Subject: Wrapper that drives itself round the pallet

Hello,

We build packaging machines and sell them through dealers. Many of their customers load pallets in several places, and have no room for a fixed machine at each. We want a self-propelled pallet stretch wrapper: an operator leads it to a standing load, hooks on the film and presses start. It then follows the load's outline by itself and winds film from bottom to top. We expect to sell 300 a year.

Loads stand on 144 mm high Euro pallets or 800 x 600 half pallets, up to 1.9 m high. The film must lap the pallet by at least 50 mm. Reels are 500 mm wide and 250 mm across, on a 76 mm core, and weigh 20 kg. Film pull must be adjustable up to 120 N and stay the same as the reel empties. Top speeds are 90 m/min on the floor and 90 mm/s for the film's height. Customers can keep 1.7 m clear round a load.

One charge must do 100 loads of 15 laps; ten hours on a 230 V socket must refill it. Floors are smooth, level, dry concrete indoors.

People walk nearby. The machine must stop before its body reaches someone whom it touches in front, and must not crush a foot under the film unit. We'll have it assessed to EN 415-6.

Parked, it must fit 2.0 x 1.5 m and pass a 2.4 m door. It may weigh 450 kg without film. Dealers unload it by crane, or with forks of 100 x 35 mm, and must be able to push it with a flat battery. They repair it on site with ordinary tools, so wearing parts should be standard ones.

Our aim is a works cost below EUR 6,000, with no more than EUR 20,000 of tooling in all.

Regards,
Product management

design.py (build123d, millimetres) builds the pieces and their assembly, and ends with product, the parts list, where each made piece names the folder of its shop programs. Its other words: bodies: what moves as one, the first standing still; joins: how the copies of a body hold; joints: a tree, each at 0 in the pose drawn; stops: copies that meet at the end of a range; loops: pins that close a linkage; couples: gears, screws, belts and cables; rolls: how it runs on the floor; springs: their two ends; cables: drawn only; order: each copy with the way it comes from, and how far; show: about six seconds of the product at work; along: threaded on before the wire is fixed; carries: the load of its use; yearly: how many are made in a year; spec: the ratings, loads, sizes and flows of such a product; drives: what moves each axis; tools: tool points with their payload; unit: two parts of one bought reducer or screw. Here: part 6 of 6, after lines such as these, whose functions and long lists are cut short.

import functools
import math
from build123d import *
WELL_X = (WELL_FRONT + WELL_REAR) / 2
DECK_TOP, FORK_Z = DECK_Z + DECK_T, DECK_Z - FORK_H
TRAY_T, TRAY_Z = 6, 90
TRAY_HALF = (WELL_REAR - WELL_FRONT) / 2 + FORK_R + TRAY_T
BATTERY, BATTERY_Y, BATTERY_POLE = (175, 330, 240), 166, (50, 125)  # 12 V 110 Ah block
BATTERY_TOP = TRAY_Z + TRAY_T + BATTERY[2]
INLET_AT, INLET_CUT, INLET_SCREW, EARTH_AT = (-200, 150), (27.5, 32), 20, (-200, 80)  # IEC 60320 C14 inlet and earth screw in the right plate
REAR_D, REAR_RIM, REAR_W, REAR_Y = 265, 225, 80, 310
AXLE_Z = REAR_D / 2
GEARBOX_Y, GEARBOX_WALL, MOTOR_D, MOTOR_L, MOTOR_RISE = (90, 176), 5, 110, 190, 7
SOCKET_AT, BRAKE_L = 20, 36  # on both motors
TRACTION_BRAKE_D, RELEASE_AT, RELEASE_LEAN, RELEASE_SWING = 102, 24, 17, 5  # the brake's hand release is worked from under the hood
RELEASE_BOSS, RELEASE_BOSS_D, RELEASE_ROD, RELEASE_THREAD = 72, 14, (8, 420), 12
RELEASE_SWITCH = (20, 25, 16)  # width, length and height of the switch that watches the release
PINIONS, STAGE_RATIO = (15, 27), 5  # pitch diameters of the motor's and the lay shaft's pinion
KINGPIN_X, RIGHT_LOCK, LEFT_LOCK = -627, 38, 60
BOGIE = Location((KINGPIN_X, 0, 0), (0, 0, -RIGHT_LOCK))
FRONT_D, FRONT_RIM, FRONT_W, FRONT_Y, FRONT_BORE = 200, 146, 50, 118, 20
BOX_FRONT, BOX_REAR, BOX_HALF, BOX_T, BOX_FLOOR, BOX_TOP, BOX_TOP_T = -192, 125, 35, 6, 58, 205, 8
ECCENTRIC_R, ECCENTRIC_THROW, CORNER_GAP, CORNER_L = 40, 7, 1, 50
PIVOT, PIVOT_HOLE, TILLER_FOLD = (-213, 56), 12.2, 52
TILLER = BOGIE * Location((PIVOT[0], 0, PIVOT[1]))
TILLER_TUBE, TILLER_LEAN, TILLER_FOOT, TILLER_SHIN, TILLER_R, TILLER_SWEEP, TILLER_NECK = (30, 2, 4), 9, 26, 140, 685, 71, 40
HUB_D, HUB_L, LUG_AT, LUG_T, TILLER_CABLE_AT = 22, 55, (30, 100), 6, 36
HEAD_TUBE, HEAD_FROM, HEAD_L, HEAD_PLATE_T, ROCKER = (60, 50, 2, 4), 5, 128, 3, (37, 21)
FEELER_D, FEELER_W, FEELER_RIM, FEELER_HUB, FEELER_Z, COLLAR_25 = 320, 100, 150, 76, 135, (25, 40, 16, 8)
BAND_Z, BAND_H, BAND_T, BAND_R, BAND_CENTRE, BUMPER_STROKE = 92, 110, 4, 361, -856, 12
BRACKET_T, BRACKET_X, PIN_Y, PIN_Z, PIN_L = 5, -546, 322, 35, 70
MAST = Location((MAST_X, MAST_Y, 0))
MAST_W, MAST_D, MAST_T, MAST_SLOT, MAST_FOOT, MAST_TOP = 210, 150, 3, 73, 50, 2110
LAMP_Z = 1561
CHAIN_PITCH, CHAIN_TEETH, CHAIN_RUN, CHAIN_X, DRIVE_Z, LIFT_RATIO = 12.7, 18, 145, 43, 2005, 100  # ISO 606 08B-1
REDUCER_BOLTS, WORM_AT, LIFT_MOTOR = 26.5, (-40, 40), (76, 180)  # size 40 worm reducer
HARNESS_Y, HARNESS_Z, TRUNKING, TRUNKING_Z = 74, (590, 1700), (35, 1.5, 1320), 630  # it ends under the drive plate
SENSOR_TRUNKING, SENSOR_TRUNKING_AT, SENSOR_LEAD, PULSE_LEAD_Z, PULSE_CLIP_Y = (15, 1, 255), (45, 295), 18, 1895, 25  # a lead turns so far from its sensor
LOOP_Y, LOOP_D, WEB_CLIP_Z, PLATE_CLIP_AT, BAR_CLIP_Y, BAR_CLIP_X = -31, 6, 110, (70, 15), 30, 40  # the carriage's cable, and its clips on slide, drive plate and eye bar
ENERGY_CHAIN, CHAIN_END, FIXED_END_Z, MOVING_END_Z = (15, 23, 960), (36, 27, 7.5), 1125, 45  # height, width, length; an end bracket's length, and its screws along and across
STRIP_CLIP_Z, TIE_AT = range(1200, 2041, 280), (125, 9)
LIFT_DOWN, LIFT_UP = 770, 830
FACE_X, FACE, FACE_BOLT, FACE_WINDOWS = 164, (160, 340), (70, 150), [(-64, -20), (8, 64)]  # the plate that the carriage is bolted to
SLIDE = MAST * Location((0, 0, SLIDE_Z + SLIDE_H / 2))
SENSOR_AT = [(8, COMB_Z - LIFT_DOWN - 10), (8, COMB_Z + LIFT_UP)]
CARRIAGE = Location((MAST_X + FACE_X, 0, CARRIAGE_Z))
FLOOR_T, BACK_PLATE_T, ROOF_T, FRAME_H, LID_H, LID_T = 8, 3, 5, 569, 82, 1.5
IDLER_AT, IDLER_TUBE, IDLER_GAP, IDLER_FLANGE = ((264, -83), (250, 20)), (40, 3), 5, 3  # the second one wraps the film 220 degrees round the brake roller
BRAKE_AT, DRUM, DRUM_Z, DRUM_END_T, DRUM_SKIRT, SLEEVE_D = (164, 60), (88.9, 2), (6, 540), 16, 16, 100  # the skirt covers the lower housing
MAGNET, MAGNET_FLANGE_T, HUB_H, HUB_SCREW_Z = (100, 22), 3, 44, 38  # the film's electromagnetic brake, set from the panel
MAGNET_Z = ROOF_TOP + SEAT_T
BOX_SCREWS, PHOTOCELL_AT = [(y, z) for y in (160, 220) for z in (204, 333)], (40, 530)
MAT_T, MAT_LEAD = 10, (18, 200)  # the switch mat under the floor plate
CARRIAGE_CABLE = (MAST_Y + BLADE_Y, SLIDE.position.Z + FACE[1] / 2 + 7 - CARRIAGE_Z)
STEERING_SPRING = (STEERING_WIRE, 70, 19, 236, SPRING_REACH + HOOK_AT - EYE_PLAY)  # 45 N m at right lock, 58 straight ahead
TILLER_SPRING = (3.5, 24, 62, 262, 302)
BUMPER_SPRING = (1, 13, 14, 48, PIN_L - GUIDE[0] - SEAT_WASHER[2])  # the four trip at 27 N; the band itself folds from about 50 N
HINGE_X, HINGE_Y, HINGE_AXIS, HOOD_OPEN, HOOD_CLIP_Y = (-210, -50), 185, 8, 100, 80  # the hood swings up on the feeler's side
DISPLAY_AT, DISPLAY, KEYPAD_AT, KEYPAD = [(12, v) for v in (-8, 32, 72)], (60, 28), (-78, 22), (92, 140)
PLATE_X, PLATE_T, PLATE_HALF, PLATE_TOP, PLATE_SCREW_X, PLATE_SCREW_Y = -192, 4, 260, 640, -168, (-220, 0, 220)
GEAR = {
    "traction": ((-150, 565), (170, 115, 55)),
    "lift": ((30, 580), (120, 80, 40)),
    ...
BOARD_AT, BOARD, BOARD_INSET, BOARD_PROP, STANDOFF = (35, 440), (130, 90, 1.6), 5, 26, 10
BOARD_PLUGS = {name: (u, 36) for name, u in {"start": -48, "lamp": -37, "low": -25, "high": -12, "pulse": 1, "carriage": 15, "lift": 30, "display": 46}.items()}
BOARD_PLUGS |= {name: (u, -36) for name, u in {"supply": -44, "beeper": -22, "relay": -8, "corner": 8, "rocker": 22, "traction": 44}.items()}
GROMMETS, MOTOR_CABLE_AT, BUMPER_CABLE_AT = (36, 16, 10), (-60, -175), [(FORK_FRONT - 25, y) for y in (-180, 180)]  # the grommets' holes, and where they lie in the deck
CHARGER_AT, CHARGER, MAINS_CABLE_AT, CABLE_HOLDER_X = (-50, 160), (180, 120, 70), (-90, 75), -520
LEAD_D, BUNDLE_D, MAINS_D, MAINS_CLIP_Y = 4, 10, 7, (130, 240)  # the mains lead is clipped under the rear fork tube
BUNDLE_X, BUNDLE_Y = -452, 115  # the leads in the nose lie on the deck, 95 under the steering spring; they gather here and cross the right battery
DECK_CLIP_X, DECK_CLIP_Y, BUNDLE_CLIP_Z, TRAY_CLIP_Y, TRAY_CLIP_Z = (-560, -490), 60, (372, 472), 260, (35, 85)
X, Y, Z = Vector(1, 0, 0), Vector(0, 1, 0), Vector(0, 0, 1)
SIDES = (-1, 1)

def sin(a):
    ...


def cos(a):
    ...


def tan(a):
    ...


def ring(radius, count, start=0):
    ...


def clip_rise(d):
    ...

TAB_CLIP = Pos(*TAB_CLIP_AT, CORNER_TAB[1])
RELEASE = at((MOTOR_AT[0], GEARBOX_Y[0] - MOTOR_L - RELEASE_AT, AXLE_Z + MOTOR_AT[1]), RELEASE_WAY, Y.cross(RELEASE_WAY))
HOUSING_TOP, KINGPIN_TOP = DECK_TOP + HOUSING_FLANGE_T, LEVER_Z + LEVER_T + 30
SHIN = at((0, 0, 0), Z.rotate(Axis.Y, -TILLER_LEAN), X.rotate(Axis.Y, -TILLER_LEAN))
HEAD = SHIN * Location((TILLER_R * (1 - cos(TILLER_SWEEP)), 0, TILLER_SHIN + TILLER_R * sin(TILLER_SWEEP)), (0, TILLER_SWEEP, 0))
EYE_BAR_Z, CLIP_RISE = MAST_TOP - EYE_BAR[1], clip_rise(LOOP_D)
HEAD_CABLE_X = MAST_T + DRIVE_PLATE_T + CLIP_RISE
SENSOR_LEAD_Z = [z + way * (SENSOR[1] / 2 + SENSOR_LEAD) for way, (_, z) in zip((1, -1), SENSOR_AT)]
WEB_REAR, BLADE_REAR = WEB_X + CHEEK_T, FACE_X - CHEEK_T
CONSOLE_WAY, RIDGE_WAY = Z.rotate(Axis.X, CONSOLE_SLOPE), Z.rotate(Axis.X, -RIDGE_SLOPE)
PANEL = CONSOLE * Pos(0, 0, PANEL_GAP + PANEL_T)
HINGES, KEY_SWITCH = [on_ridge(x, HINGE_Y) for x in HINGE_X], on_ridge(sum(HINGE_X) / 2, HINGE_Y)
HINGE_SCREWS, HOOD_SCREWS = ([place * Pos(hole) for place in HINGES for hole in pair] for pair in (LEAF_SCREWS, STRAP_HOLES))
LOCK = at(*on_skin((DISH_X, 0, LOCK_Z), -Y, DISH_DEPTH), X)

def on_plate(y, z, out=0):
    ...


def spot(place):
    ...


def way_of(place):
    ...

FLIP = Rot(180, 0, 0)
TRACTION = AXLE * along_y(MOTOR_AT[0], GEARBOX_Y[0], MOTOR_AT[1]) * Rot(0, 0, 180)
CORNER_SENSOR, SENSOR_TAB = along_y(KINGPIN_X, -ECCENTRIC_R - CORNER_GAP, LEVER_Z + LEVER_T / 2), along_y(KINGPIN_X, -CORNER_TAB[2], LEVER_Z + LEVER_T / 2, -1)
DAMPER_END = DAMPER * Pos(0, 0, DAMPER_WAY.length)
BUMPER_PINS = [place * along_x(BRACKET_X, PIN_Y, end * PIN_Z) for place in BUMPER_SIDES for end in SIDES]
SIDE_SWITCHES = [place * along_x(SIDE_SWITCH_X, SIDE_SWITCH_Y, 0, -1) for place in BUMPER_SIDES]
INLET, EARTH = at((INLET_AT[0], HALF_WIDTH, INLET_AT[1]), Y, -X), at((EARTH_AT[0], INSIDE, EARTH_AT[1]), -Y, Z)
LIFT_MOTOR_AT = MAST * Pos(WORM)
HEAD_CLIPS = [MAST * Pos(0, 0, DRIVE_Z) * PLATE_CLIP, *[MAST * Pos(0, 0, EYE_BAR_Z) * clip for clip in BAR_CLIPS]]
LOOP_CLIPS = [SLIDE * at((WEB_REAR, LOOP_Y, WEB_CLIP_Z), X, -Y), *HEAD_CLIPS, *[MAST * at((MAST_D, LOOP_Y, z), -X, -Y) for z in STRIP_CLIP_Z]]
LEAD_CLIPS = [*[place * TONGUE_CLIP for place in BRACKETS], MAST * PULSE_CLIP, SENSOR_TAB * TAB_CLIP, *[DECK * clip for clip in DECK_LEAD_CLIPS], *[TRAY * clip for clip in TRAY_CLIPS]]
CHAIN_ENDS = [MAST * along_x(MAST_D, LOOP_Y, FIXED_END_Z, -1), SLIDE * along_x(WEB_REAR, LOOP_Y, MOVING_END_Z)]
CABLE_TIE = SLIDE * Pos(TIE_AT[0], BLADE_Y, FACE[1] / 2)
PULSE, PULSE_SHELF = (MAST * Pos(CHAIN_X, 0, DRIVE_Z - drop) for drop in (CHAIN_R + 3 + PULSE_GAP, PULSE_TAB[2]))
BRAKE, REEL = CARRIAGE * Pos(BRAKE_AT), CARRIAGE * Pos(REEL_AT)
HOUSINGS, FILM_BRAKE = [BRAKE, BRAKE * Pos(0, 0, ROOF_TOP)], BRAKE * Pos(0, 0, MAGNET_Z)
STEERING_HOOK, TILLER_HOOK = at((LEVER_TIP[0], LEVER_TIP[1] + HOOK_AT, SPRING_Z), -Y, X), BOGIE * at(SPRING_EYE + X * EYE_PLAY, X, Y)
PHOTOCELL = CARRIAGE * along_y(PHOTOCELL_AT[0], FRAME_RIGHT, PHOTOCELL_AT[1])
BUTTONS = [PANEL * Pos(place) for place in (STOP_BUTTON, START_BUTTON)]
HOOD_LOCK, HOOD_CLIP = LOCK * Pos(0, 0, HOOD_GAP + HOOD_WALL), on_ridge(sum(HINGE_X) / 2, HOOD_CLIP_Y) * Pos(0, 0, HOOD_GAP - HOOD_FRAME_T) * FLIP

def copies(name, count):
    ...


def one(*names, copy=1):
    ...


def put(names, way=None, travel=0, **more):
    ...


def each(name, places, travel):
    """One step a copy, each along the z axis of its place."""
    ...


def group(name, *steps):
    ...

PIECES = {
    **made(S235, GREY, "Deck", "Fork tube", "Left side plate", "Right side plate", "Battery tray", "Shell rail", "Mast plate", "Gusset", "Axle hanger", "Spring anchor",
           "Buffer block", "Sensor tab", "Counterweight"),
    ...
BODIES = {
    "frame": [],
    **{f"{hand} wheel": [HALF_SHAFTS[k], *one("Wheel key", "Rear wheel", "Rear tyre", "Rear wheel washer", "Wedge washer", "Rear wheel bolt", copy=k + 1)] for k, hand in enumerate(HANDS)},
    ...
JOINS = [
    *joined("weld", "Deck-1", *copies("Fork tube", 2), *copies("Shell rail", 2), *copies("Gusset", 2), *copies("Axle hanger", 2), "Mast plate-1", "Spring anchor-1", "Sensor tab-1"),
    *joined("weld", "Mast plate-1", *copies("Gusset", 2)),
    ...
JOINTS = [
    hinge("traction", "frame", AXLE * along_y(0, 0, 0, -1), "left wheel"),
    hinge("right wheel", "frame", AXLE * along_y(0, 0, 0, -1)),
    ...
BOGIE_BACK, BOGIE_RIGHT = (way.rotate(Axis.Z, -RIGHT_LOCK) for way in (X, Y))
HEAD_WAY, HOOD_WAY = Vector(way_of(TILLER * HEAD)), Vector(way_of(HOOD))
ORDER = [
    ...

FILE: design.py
    group("hood",
          put("Hood-1"), put("Hood frame-1", -Z, 60), put("Panel gasket-1", CONSOLE_WAY, 10), put(copies("Panel spacer", 4), CONSOLE_WAY, 10), put("@panel", CONSOLE_WAY, 55),
          put(copies("Panel screw", 4), CONSOLE_WAY, 20), put(copies("Panel washer", 4), -CONSOLE_WAY, 15), put(copies("Panel nut", 4), -CONSOLE_WAY, 15),
          *[put(one("Hinge leaf", "Hinge strap", copy=k), RIDGE_WAY, 10) for k in (1, 2)], put(copies("Hood screw", 4), RIDGE_WAY, 20), put(copies("Hood washer", 4), -RIDGE_WAY, 15),
          put(copies("Hood nut", 4), -RIDGE_WAY, 15), put("Hood clip-1", -RIDGE_WAY, 10),
          put("Hood lock-1", way_of(LOCK), 25), put("Lock nut-1", way_of(LOCK * FLIP), 20), put("Hood lock plug-1", way_of(LOCK * FLIP), 25)),
    put("@hood", path=[tuple(Plane(LOCK).y_dir * 14), tuple(HOOD_WAY * 330)]), *each("Hinge screw", HINGE_SCREWS, 20),
    group("tiller",
          put("Tiller-1"), put("Tiller foot-1", way_of(TILLER * SHIN * FLIP), 15), put("Tiller hub-1", BOGIE_RIGHT, 50), put("Tiller lug-1", BOGIE_BACK, 10),
          *[put(f"{name}-1", HEAD_WAY, 50) for name in ("Head floor", "Tiller head", "Head cap")],
          *[put(f"{name}-{k}", BOGIE_RIGHT * side, 15) for name in ("Grip", "Tiller bush") for k, side in enumerate(SIDES, 1)],
          put("Tiller grommet-1", BOGIE_BACK, 10), put("Travel rocker-1", HEAD_WAY, 50)),
    put("@tiller", -BOGIE_BACK, 80), put("Tiller pin-1", -BOGIE_RIGHT, 90), put("Tiller pin nut-1", BOGIE_RIGHT, 20),
    put("Clevis pin-1", -BOGIE_RIGHT, 40), put("Clevis nut-1", BOGIE_RIGHT, 120),
]


def lead(d, *corners, finish="black rubber"):
    """A cable along straight runs with rounded corners. A body's name hands the corners after it to that body; a free length lies between two bodies."""
    runs = [("frame", [])]
    for corner in corners:
        runs.append((corner, [])) if isinstance(corner, str) else runs[-1][1].append(Vector(corner))
    through = []
    for body, points in (run for run in runs if run[1]):
        ways = [(b - a).normalized() for a, b in zip(points, points[1:])]
        stations = [(points[0], ways[0])]
        for point, before, after in zip(points[1:], ways, ways[1:]):
            reach = BEND * d * tan(before.get_angle(after) / 2)
            stations += [(point - before * reach, before), (point + after * reach, after)]
        through += [[body, tuple(point), tuple(way)] for point, way in (*stations, (points[-1], ways[-1]))]
    return {"d": d, "finish": finish, "through": through}


def within(place, *points):
    return [spot(place * Pos(point)) for point in points]


def alongside(corners, aside):
    """The corners of a lead that lies in a bundle, starting so far aside of its middle."""
    points, aside = [Vector(corner) for corner in corners], Vector(aside)
    ways, own = [(b - a).normalized() for a, b in zip(points, points[1:])], []
    for point, before, after in zip(points, ways[:1] + ways, ways + ways[-1:]):
        aside -= before * aside.dot(before + after) / before.dot(before + after)
        own.append(tuple(point + aside))
        aside -= after * aside.dot(after)
    return own


def gear(name, out, y=0, z=0):
    """A point of a unit on the electrical plate, from its middle."""
    return spot(on_plate(GEAR[name][0][0] + y, GEAR[name][0][1] + z, out))


def plug(name, out=0):
    return spot(on_plate(*BOARD_AT, STANDOFF + BOARD[2] + out) * Pos(BOARD_PLUGS[name]))


def at_height(point, z):
    return point[0], point[1], z


def up_the_mast(start, slot, z):
    """From under the hood over the electrical plate, through the lower grommet, and along the mast's front corner to z."""
    across, up = slot
    y, lane = HARNESS_Y + across, 26 - up * (1 if z > HARNESS_Z[0] else -1)
    return [start, at_height(start, PLATE_TOP + 40 + up), (PLATE_X + 60, start[1], PLATE_TOP + 40 + up),
            *within(MAST, (-70, y, HARNESS_Z[0] + up), (lane, y, HARNESS_Z[0] + up), (lane, y, z))]


def off_the_hood(place, depth, slot):
    """From the back of a unit in the panel to the clip by the hinges; a service loop of 450 hangs between there and the frame."""
    across, up = ring(3, 3)[slot]
    return ["hood", *within(place, (0, 0, -depth), (0, 0, -80)), *within(HOOD_CLIP, (45, across, 10 + up), (-15, across, 10 + up)), "frame"]


BEND, RED = 3.3, "red rubber"
SLOTS = [(0, 0), *ring(8.5, 6)]  # side by side in the grommet
POLE_X, POLE_Z, POLE_Y = WELL_X + BATTERY_POLE[0], BATTERY_TOP + 12, (BATTERY_Y - BATTERY_POLE[1] - 4, BATTERY_Y + BATTERY_POLE[1] - 4)
MOTOR_SOCKET, LIFT_SOCKET = (place * Pos(0, d / 2 + 8, SOCKET_AT - length) for place, (d, length) in ((TRACTION, (MOTOR_D, MOTOR_L)), (LIFT_MOTOR_AT, LIFT_MOTOR)))
OVER_STRAP, OVER_GROMMET, ON_TRAY = BATTERY_TOP + 28, DECK_TOP + 16, WELL_X - TRAY_HALF - clip_rise(LEAD_D)
ON_DECK, ON_PLATE, UNDER_FORK, SPREAD = DECK_TOP + clip_rise(BUNDLE_D), PLATE_X - clip_rise(BUNDLE_D), FORK_Z - clip_rise(MAINS_D), LEAD_D / 2 + 0.05
BUNDLE = [(DECK_CLIP_X[0] - 8, -BUNDLE_Y, ON_DECK), (BUNDLE_X, -BUNDLE_Y, ON_DECK), (BUNDLE_X, BUNDLE_Y, ON_DECK), (BUNDLE_X, BUNDLE_Y, BATTERY_TOP + BUNDLE_D / 2),
          (ON_PLATE, BUNDLE_Y, BATTERY_TOP + BUNDLE_D / 2), (ON_PLATE, BUNDLE_Y, BUNDLE_CLIP_Z[0] + 20)]
CORNER_WAY, ROCKER_WAY, LEFT_WAY, RIGHT_WAY = (alongside(BUNDLE, (0, y * SPREAD, z * SPREAD)) for y, z in ((1, 1), (-1, -1), (-1, 1), (1, -1)))
BUMPER_WAYS = [LEFT_WAY, [*[(x, BUNDLE_Y, DECK_TOP + clip_rise(LEAD_D)) for x in (DECK_CLIP_X[0] - 8, RIGHT_WAY[3][0])], *RIGHT_WAY[3:]]]
TAB_LEAD = spot(SENSOR_TAB * TAB_CLIP * Pos(0, 0, clip_rise(LEAD_D)))
FIXED_X, MOVING_X = MAST_D - ENERGY_CHAIN[0] / 2, WEB_REAR + ENERGY_CHAIN[0] / 2
LOOP_R = (FIXED_X - MOVING_X) / 2
LOOP_FOOT = (FIXED_END_Z + CHAIN_ENDS[1].position.Z + math.pi * LOOP_R - ENERGY_CHAIN[2]) / 2
LOOP_WAY = [*within(MAST, (FIXED_X, LOOP_Y, LOOP_FOOT)), "frame", *within(MAST, *[(FIXED_X - LOOP_R - end, LOOP_Y, LOOP_FOOT - LOOP_R) for end in SIDES]),
            "frame", *within(MAST, (MOVING_X, LOOP_Y, LOOP_FOOT), (MOVING_X, LOOP_Y, LOOP_FOOT + 5)), "carriage", *within(CHAIN_ENDS[1], (-10, 0, ENERGY_CHAIN[0] / 2))]
TILLER_WAY = [(TILLER_R * (1 - cos(a)), 0, TILLER_SHIN + TILLER_R * sin(a)) for a in (TILLER_SWEEP * k / 8 for k in range(8, -1, -1))]
BACK_OF_DISPLAY = [PANEL * Pos(*place, -22) for place in DISPLAY_AT]

# Rails: 24 V 110 Ah from the two batteries in series, through the disconnect plug and the 80 A fuse. From there:
#   24 V 70 A through the contactor, on 16 mm2, to the traction controller; 24 V 30 A through terminal block and lift contactor, on 6 mm2, to the lift controller;
#   24 V 5 A through the control fuse and the key switch, 2 x 1.5: logic board, safety relay and both contactors' coils. With the key out nothing draws current;
#   5 V 0.5 A from the logic board's regulator: microcontroller and displays. The charger (15 A) feeds in ahead of the key, through its 20 A fuse.
# 230 V 2 A, only while charging: fused inlet to the charger, 3 x 1.5. The inlet's earth also goes to a screw of its own, on a bare spot of the chassis.
# Traction motor 500 W, 26 A rated and 53 A peak: traction controller, 2 x 6 mm2. In reverse the controller holds it to 0.5 m/s and to 26 A, driving or braking.
#   As delivered it is held to 60 m/min forward: the brake alone then stops the robot 290 after a touch, and the band stands 332 ahead of the tiller.
#   The full 90 m/min lies behind the controller's password, for a lane that is fenced off.
# Lift motor 200 W, 11 A rated and 18 A peak: lift controller, 2 x 2.5 mm2. It comes down the last 200 mm at 1.3 m/min, and then stops within 2 mm.
# Traction brake, 1 A, and lift brake, 0.5 A: each from its controller's brake output, through a safety contact of the relay, 2 x 0.75.
# Film brake, 0.5 A: a pulsed transistor on the logic board, through the carriage's cable, 8 x 0.34. It is set from the keypad, and is off at rest, for threading.
# Each controller takes enable, direction and speed from the logic board, 4 x 0.25. Lamp and beeper: the board's transistors, 2 x 0.25.
# Low, high and pulse sensor, tiller rocker and start button: the board's 24 V inputs, 3 x 0.25. There is no fan and no encoder.
# Corner sensor: the board's analogue input, 3 x 0.25. A corner is counted when the steering, having come back by 2 degrees, swings right again by 2:
#   the swing is 6 degrees round a 600 x 600 load and 9 or more round a Euro pallet, four times a lap.
# The displays' shift registers form one chain, whose far end comes back to the board; the keypad is shifted in by the first.
# The safety relay watches the stop button, the four bumper switches in series, the mat, and one loop through the charger's contact and the release switch, 2 x 0.5,
#   which is open while mains is plugged in or the traction brake is latched off. Each side switch has its NO and NC in series, shut only where they overlap.
#   Any of them closes both brakes and inhibits both controllers at once; both contactors open after 0.5 s, in which the traction motor brakes too.
#   Nothing comes back by itself: the start button's second contact resets the relay.
#   While only the bumper is pressed, the rocker held to reverse pulls in the traction contactor and brake, with forward inhibited.
#   While only the mat is pressed, the start button held down pulls in the lift contactor and brake, with downward inhibited.
CABLES = [
    lead(8, (POLE_X, -POLE_Y[0], POLE_Z), (POLE_X, POLE_Y[0], POLE_Z)),
    lead(8, (POLE_X, -POLE_Y[1], POLE_Z), (POLE_X, -255, POLE_Z), (POLE_X, -215, OVER_STRAP), (POLE_X, gear("plug", 14, -9)[1], OVER_STRAP), at_height(gear("plug", 14, -9), OVER_STRAP),
         gear("plug", 14, -9, -31), finish=RED),
    lead(8, (POLE_X, POLE_Y[1], POLE_Z), (POLE_X, 255, POLE_Z), (POLE_X, 215, OVER_STRAP), (PLATE_X - 24, 130, OVER_STRAP), at_height(gear("plug", 14, 9), OVER_STRAP), gear("plug", 14, 9, -31)),
    lead(8, gear("plug", 14, -9, 31), gear("plug", 14, -9, 64), gear("fuse", 32, 0, 64), gear("fuse", 32, 0, 24.5), finish=RED),
    lead(8, gear("fuse", 32, 0, -24.5), gear("fuse", 32, 0, -57), gear("contactor", 57, 0, -57), gear("contactor", 57, 0, -19.5), finish=RED),
    lead(8, gear("contactor", 57, 0, 19.5), gear("contactor", 57, 0, 44), gear("traction", 38, -60, -72), gear("traction", 38, -60, -57.5), finish=RED),
    lead(8, gear("plug", 14, 9, 31), gear("plug", 14, 9, 45), gear("traction", 22, 60, -70), gear("traction", 22, 60, -57.5)),
    lead(5, gear("traction", 25, 55, 57.5), gear("traction", 25, 55, 90), gear("lift", 20, -35, 75), gear("lift", 20, -35, 40)),
    lead(5, gear("terminals", 45, 20.5), gear("terminals", 65, 20.5), gear("lift contactor", 65, 10.5), gear("lift contactor", 40, 10.5), finish=RED),
    lead(5, gear("lift contactor", 40, -10.5), gear("lift contactor", 105, -10.5), gear("lift contactor", 105, -10.5, 160), gear("lift", 105, 35, 85), gear("lift", 20, 35, 85),
         gear("lift", 20, 35, 40), finish=RED),
    lead(5, gear("fuse", 35, 0, -20.5), gear("fuse", 85, 0, -20.5), gear("terminals", 85, -34), gear("terminals", 45, -34), finish=RED),
    lead(5, gear("plug", 20, 9, 22), gear("plug", 92, 9, 22), gear("terminals", 92, -20.5), gear("terminals", 45, -20.5)),
    lead(6, (CHARGER_AT[0] - 76, CHARGER_AT[1], DECK_TOP + 40), (PLATE_X + 35, CHARGER_AT[1], DECK_TOP + 40), gear("terminals", -35, 95), gear("terminals", 75, 95),
         gear("terminals", 75, 34), gear("terminals", 45, 34)),
    lead(5, gear("terminals", 20, -22, 30), gear("terminals", 20, -22, 270), *within(KEY_SWITCH, (0, 0, -80), (0, 0, -47))),
    lead(5, gear("terminals", 45, -7), gear("terminals", 70, -7), plug("supply", 58), plug("supply")),
    lead(5, gear("terminals", 45, 7), gear("terminals", 75, 7), gear("relay", 75, 15, -70), gear("relay", 75, 15, -36)),
    lead(4, gear("relay", 60, -15, -36), gear("relay", 60, -15, -65), gear("relay", 100, -60, -75), gear("contactor", 100, 18, 75), gear("contactor", 100, 18), gear("contactor", 52, 18)),
    lead(4, gear("relay", 35, -15, -36), gear("relay", 35, -15, -125), plug("relay", 35), plug("relay")),
    lead(4, gear("relay", 22, 22.5, -28), gear("relay", 22, 38, -28), gear("relay", 22, 70, -32), gear("lift contactor", 22, -10, 18)),
    lead(5, gear("relay", 25, -22.5, 15), gear("lift", 25, 46, 10)),
    lead(5, gear("relay", 80, -14, 36), gear("relay", 80, -14, 75), gear("traction", 80, 20, 85), gear("traction", 25, 20, 85), gear("traction", 25, 20, 57.5)),
    lead(4, gear("relay", 70, 7, 36), gear("relay", 70, 7, 85), gear("relay", -32, 7, 85), (PLATE_X + 32, GEAR["relay"][0][0] + 7, DECK_TOP + 40),
         (CHARGER_AT[0] - 76, GEAR["relay"][0][0] + 7, DECK_TOP + 40)),
    lead(4, plug("rocker"), plug("rocker", 42), gear("relay", 54, 0, -150), gear("relay", 54, 0, -36)),  # the rocker's reverse core goes on to the relay
    lead(4, gear("beeper", 30, -15), gear("beeper", 62, -15), gear("beeper", 62, -70, -110), plug("beeper", 48), plug("beeper")),
    lead(5, plug("traction"), plug("traction", 25), gear("traction", 36, 110, -100), gear("traction", 36, 40, -78), gear("traction", 36, 40, -57.5)),
    lead(5, plug("lift"), plug("lift", 18), at_height(plug("lift", 18), gear("lift", 0, 0, -40)[2])),
    # mains to the charger, and the chassis's earth
    lead(MAINS_D, *within(INLET, (0, 5, -24), (0, 5, -80), (0, UNDER_FORK - INLET_AT[1], -80)), (INLET_AT[0], MAINS_CABLE_AT[1], UNDER_FORK), (*MAINS_CABLE_AT, UNDER_FORK),
         (*MAINS_CABLE_AT, DECK_TOP + 40), (MAINS_CABLE_AT[0], CHARGER_AT[1] - CHARGER[1] / 2, DECK_TOP + 40)),
    lead(3, *within(INLET, (0, -7, -24), (0, -7, -65)), *within(EARTH, (40, 0, 59), (40, 0, 2.2), (15, 0, 2.2)), finish="#9fbf2a rubber"),
    # traction motor, brake and release switch
    lead(11, gear("traction", 25, -25, 57.5), gear("traction", 25, -25, 115), gear("traction", -70, -25, 115), (MOTOR_CABLE_AT[0], MOTOR_CABLE_AT[1] - 4, DECK_TOP + 90),
         (MOTOR_CABLE_AT[0], MOTOR_CABLE_AT[1] - 4, spot(MOTOR_SOCKET)[2]), (MOTOR_CABLE_AT[0], *spot(MOTOR_SOCKET * Pos(0, 0, 13))[1:]), *within(MOTOR_SOCKET, (-10, 0, 13))),
    lead(5, gear("relay", 20, -14, 36), gear("relay", 20, -14, 130), gear("traction", 20, -10, 140), gear("traction", -60, -10, 140), (MOTOR_CABLE_AT[0], MOTOR_CABLE_AT[1] + 7, DECK_TOP + 90),
         (MOTOR_CABLE_AT[0], MOTOR_CABLE_AT[1] + 7, AXLE_Z + 45), *within(TRACTION, (0, 28, -MOTOR_L - BRAKE_L - 25), (0, 28, -MOTOR_L - BRAKE_L))),
    lead(LEAD_D, gear("relay", 10, -6, 36), gear("relay", 10, -6, 145), gear("traction", 10, -35, 155), gear("traction", -50, -35, 155),
         (MOTOR_CABLE_AT[0] - 9, MOTOR_CABLE_AT[1], DECK_TOP + 90), (MOTOR_CABLE_AT[0] - 9, MOTOR_CABLE_AT[1], FORK_Z - 14),
         *within(RELEASE * Pos(0, RELEASE_AT - BRAKE_L - RELEASE_SWITCH[1], RELEASE_BOSS - RELEASE_SWITCH[2] / 2), (0, -16, 0), (0, 0, 0))),
    # lift motor and brake, lamp, sensors
    lead(8, *up_the_mast(gear("lift", 20, -5, 40), SLOTS[0], HARNESS_Z[1]), *within(MAST, (-10, HARNESS_Y, HARNESS_Z[1])), at_height(spot(LIFT_SOCKET), HARNESS_Z[1]), spot(LIFT_SOCKET)),
    lead(5, *up_the_mast(gear("relay", 20, 14, 36), SLOTS[4], HARNESS_Z[1]), *within(MAST, (-10, HARNESS_Y + SLOTS[4][0], HARNESS_Z[1])),
         at_height(spot(LIFT_MOTOR_AT * Pos(0, 22)), HARNESS_Z[1]), *within(LIFT_MOTOR_AT, (0, 22, -LIFT_MOTOR[1] - BRAKE_L))),
    lead(4, plug("lamp"), *up_the_mast(plug("lamp", 45), SLOTS[3], LAMP_Z), *within(MAST, (14, 35, LAMP_Z), (14, 11, LAMP_Z))),
    lead(4, plug("low"), *up_the_mast(plug("low", 45), SLOTS[5], 0)[:-1],
         *within(MAST * Pos(MAST_T + SENSOR_TRUNKING[0] / 2, SENSOR_TRUNKING_AT[0]), (0, 0, SENSOR_TRUNKING_AT[1] + SENSOR_TRUNKING[2] + 5), (0, 0, SENSOR_LEAD_Z[0])),
         *within(MAST * Pos(14, SENSOR_AT[0][0], SENSOR_LEAD_Z[0]), (0, 0, 0), (0, 0, -SENSOR_LEAD))),
    lead(4, plug("high"), *up_the_mast(plug("high", 45), SLOTS[2], SENSOR_LEAD_Z[1]), *within(MAST * Pos(14, SENSOR_AT[1][0], SENSOR_LEAD_Z[1]), (0, 0, 0), (0, 0, SENSOR_LEAD))),
    lead(LEAD_D, plug("pulse"), *up_the_mast(plug("pulse", 45), SLOTS[6], PULSE_LEAD_Z - 60),
         *within(MAST * Pos(0, 0, PULSE_LEAD_Z), (12, HARNESS_Y, 0), *[(MAST_T + clip_rise(LEAD_D), y, 0) for y in (40, 0)], (CHAIN_X, 0, 0)), *within(PULSE, (0, 0, -51))),
    # The carriage's cable comes down the back strip in clips, and crosses to the slide in an energy chain, 960 long, which has 29 of straight run left at either end of the lift.
    lead(ENERGY_CHAIN[0], *within(MAST, (FIXED_X, LOOP_Y, FIXED_END_Z)), *LOOP_WAY, *within(CHAIN_ENDS[1], (0, 0, ENERGY_CHAIN[0] / 2)), finish="black plastic"),
    lead(LOOP_D, plug("carriage"), *up_the_mast(plug("carriage", 45), SLOTS[1], TRUNKING_Z + TRUNKING[2] - 40), *within(HEAD_CLIPS[0], (0, 40, CLIP_RISE)),
         *within(MAST * Pos(0, 0, EYE_BAR_Z - CLIP_RISE), (HEAD_CABLE_X, PLATE_CLIP_AT[0], 0), (HEAD_CABLE_X, LOOP_Y, 0), (MAST_D - CLIP_RISE, LOOP_Y, 0)),
         *within(MAST, (MAST_D - CLIP_RISE, LOOP_Y, STRIP_CLIP_Z[0] - 10), (FIXED_X, LOOP_Y, FIXED_END_Z + CHAIN_END[0])),
         *LOOP_WAY, *within(CHAIN_ENDS[1], (CHAIN_END[0], 0, ENERGY_CHAIN[0] / 2)), *within(LOOP_CLIPS[0], (0, 10, CLIP_RISE)),
         *within(SLIDE, (WEB_REAR + CLIP_RISE, LOOP_Y, (FACE[1] + LOOP_D) / 2)), *within(CABLE_TIE, (-24, 0, LOOP_D / 2), (8, 0, LOOP_D / 2)),
         *within(CARRIAGE, (-8, *CARRIAGE_CABLE), (35, *CARRIAGE_CABLE), (35, 180, CARRIAGE_CABLE[1]), (35, 180, BOX_SCREWS[-1][1] + 8))),
    lead(4, "carriage", *within(PHOTOCELL, (0, 0, -50), (0, 0, -66), (0, 35, -66), (0, 65, -30), (0, PHOTOCELL_AT[1] - BOX_SCREWS[-1][1] - 8, -30))),
    lead(4, "carriage", *within(FILM_BRAKE, (-MAGNET[0] / 2, 0, 12)), *within(CARRIAGE, (40, BRAKE_AT[1], MAGNET_Z + 12), (40, BRAKE_AT[1], 540), (14, 170, 500), (14, 170, BOX_SCREWS[-1][1] + 8))),
    lead(4, "carriage", *within(CARRIAGE, (*MAT_LEAD, -FLOOR_T), (*MAT_LEAD, BOX_SCREWS[0][1] - 8))),
    lead(4, plug("carriage"), plug("carriage", 30), gear("relay", 42, -50, -45), gear("relay", 42, -50), gear("relay", 42, -22.5)),  # the mat's cores go on to the relay
    # bumper switches: up the battery tray's wall, under the fork tube, through the deck, and on with the bundle
    *[lead(LEAD_D, (BRACKET_X + 78, side * PIN_Y, BAND_Z), (ON_TRAY, side * PIN_Y, BAND_Z), *[(ON_TRAY, v, TRAY_Z + TRAY_CLIP_Z[0]) for v in (side * PIN_Y, y)], (ON_TRAY, y, FORK_Z - 10),
           (x, y, FORK_Z - 10), (x, y, OVER_GROMMET), (x, way[0][1], OVER_GROMMET), *way[:-1], at_height(way[-1], BUNDLE_CLIP_Z[1] + 22),
           gear("relay", 82, side * 6, -75), gear("relay", 82, side * 6, -36)) for side, (x, y), way in zip(SIDES, BUMPER_CABLE_AT, BUMPER_WAYS)],
    *[lead(LEAD_D, "bumper", *within(place, (0, 0, 0), (0, 0, -15)), *within(clip, (0, 14, clip_rise(LEAD_D)), (0, -8, clip_rise(LEAD_D))),
           "frame", (BRACKET_X + 35, side * (PIN_Y - 55), BAND_Z), (BRACKET_X + 75, side * (PIN_Y - 55), BAND_Z), (BRACKET_X + 75, side * (PIN_Y - 4.5), BAND_Z))
      for side, place, clip in zip(SIDES, SIDE_SWITCHES, LEAD_CLIPS)],
    # corner sensor
    lead(LEAD_D, *within(CORNER_SENSOR, (0, 0, -CORNER_L - 6)), *[(KINGPIN_X + x, CORNER_WAY[0][1], CORNER_SENSOR.position.Z) for x in (0, 22)], *CORNER_WAY,
         (PLATE_X - 72, *CORNER_WAY[-1][1:]), at_height(plug("corner", 60), CORNER_WAY[-1][2] - 4), plug("corner", 25), plug("corner")),
    # tiller rocker, through the tube and the hollow kingpin, in which it twists, and down the sensor's tab to the bundle
    lead(LEAD_D, "tiller", *within(TILLER * HEAD, (0, 0, HEAD_FROM + HEAD_L - 27)), *within(TILLER * SHIN, *TILLER_WAY, (0, 0, TILLER_CABLE_AT), (TILLER_TUBE[0] / 2 + 3, 0, TILLER_CABLE_AT)),
         "bogie", *within(BOGIE, (-120, -20, 94), (-100, -20, 94), (-100, -20, 182), (-50, 0, 182), (0, 0, 182), (0, 0, BOX_TOP)),
         "frame", (KINGPIN_X, 0, KINGPIN_TOP - 5), (KINGPIN_X, 0, KINGPIN_TOP + 14), at_height(TAB_LEAD, KINGPIN_TOP + 14), at_height(TAB_LEAD, ROCKER_WAY[0][2]),
         (TAB_LEAD[0], *ROCKER_WAY[0][1:]), *ROCKER_WAY[:-1], at_height(ROCKER_WAY[-1], ROCKER_WAY[-1][2] + 5), (PLATE_X - 78, ROCKER_WAY[-1][1], ROCKER_WAY[-1][2] + 5),
         at_height(plug("rocker", 66), ROCKER_WAY[-1][2] - 4), plug("rocker", 25), plug("rocker")),
    # panel; the start button's reset contact goes to the relay in the stop button's cable
    lead(5, *off_the_hood(BUTTONS[0], 47, 0), gear("relay", 45, 0, 130), gear("relay", 45, 0, 36)),
    lead(4, "hood", *within(BUTTONS[1], (8, 0, -47), (8, 0, -64)), *within(BUTTONS[0], (-8, 0, -64), (-8, 0, -47))),
    lead(4, *off_the_hood(BUTTONS[1], 47, 1), at_height(plug("start", 55), PLATE_TOP + 70), plug("start", 55), plug("start")),
    lead(5, *off_the_hood(BACK_OF_DISPLAY[0] * Pos(-18, 0), 0, 2), at_height(plug("display", 55), PLATE_TOP + 70), plug("display", 55), plug("display")),
    *[lead(4, "hood", *within(first, (u, 0, 0), (u, 0, -25)), *within(second, (u, 0, -25), (u, 0, 0))) for u, first, second in zip((18, 0), BACK_OF_DISPLAY, BACK_OF_DISPLAY[1:])],
    lead(1, "hood", *within(PANEL * Pos(KEYPAD_AT), (0, 0, 0), (0, 0, -40)), *within(BACK_OF_DISPLAY[0], (0, 0, -18), (0, 0, 0))),
]


def driven(way):
    """How far the wheels, the reel and the film's rollers turn while the robot drives so far."""
    sizes = {"traction": REAR_D, "left front wheel": FRONT_D, "right front wheel": -FRONT_D, "feeler wheel": -FEELER_D, "reel": -250, "brake roller": -SLEEVE_D, "idler 1": IDLER_TUBE[0],
             "idler 2": IDLER_TUBE[0]}
    return {name: round(math.degrees(2 * way / d)) for name, d in sizes.items()}


product = {
    "name": "Self-propelled pallet stretch wrapper",
    "yearly": 300,
    "pieces": PIECES,
    "bodies": BODIES,
    "joins": JOINS,
    "joints": JOINTS,

    "stops": [
        {"joint": "steering", "at": 0, "between": ["Arm root-1", "Steering buffer-1"]},
        {"joint": "steering", "at": RIGHT_LOCK + LEFT_LOCK, "between": ["Steering lever-1", "Steering stop-1"]},
        {"joint": "tiller", "at": 0, "between": ["Tiller-1", "Tiller buffer-1"]},
        {"joint": "tiller", "at": TILLER_FOLD, "between": ["Tiller-1", "Bogie floor-1"]},
        {"joint": "feeler height", "at": 49, "between": ["Feeler collar-2", "Rod clamp-1"]},
        {"joint": "bumper", "at": 0, "between": ["Pin washer-1", "Bumper guide-1"]},
        {"joint": "bumper", "at": BUMPER_STROKE, "between": ["Clamp bar-1", "Left side plate-1"]},
        {"joint": "lift", "at": -LIFT_DOWN, "between": ["Slide cheek-1", "Lift buffer-2"]},
        {"joint": "lift", "at": LIFT_UP, "between": ["Slide cheek-1", "Lift buffer-3"]},
        {"joint": "hood", "at": 0, "between": ["Hood-1", "Lock pad-1"]},
        {"joint": "hood", "at": HOOD_OPEN, "between": ["Hinge strap-1", "Hinge leaf-1"]},
    ],
    "loops": [{"between": ["damper rod", "tiller"], "at": spot(DAMPER_END), "axis": tuple(BOGIE_RIGHT)}],
    "couples": [
        # The differential lets the wheels turn at different speeds in a bend; the ratios are those of a straight run
        {"follows": "differential", "drive": "traction", "ratio": 1, "between": ["Differential-1", "Left half shaft-1"], "unit": True},
        {"follows": "right wheel", "drive": "differential", "ratio": 1, "between": ["Right half shaft-1", "Differential-1"], "unit": True},
        {"follows": "lay shaft", "drive": "differential", "ratio": -STAGE_RATIO, "between": ["Lay shaft-1", "Differential-1"], "unit": True},
        {"follows": "traction rotor", "drive": "lay shaft", "ratio": -STAGE_RATIO, "between": ["Traction rotor-1", "Lay shaft-1"], "unit": True},
        {"follows": "drive sprocket", "drive": "lift", "ratio": 360 / (CHAIN_TEETH * CHAIN_PITCH), "between": ["Drive sprocket-1", "Chain comb-1"], "belt": "Chain-1"},
        {"follows": "idler sprocket", "drive": "drive sprocket", "between": ["Idler sprocket-1", "Drive sprocket-1"], "belt": "Chain-1"},
        {"follows": "lift rotor", "drive": "drive sprocket", "ratio": LIFT_RATIO, "between": ["Lift rotor-1", "Lift shaft-1"], "unit": True},
    ],
    "springs": [
        {"copy": "Steering spring-1", "from": ["bogie", spot(STEERING_HOOK)], "to": ["frame", spot(STEERING_HOOK * Pos(0, 0, STEERING_SPRING[4]))]},
        {"copy": "Tiller spring-1", "from": ["tiller", spot(TILLER_HOOK)], "to": ["bogie", spot(TILLER_HOOK * Pos(0, 0, TILLER_SPRING[4]))]},
        *[{"copy": f"Bumper spring-{k}", "from": ["bumper", spot(place)], "to": ["frame", spot(place * Pos(0, 0, BUMPER_SPRING[4]))]} for k, place in enumerate(BUMPER_PINS, 1)],
    ],
    "rolls": {"along": [-1, 0, 0], "driven_by": "traction",
              "wheels": [["traction", "Rear tyre-1"], ["right wheel", "Rear tyre-2"]]},
    "drives": [
        {"joint": "traction", "by": ["Traction motor-1", "Traction rotor-1"], "rated": 37, "peak": 75, "speed": 648, "brake": True},
        {"joint": "lift", "by": ["Lift motor-1", "Lift rotor-1"], "rated": 900, "peak": 1500, "speed": 90, "brake": True},
    ],
    "tools": [{"on": "Reel holder-1", "at": spot(REEL * Pos(0, 0, 258)), "payload_kg": 20}],
    "cables": CABLES,
    "order": ORDER,
    "show": [
        {"move": {"steering": RIGHT_LOCK}, "seconds": 1},
        {"light": True, "seconds": 0.3},
        {"move": {"lift": -LIFT_DOWN}, "seconds": 1},
        {"move": {**driven(800), "lift": LIFT_UP}, "seconds": 2.4, "steady": True},
        {"move": {**driven(1200), "lift": 0}, "seconds": 1.2, "steady": True},
        {"move": {"steering": 0}, "seconds": 0.7},
    ],
    "carries": [{"on": ["Reel holder-1"], "newtons": 200}],
    "spec": {
        "grams": 350000,
        "volts": 24,
        "work": [{"drive": "lift", "by": "motor", "out": "lift", "travel": LIFT_DOWN + LIFT_UP, "newtons": 200, "rated": 900}],
    },
}
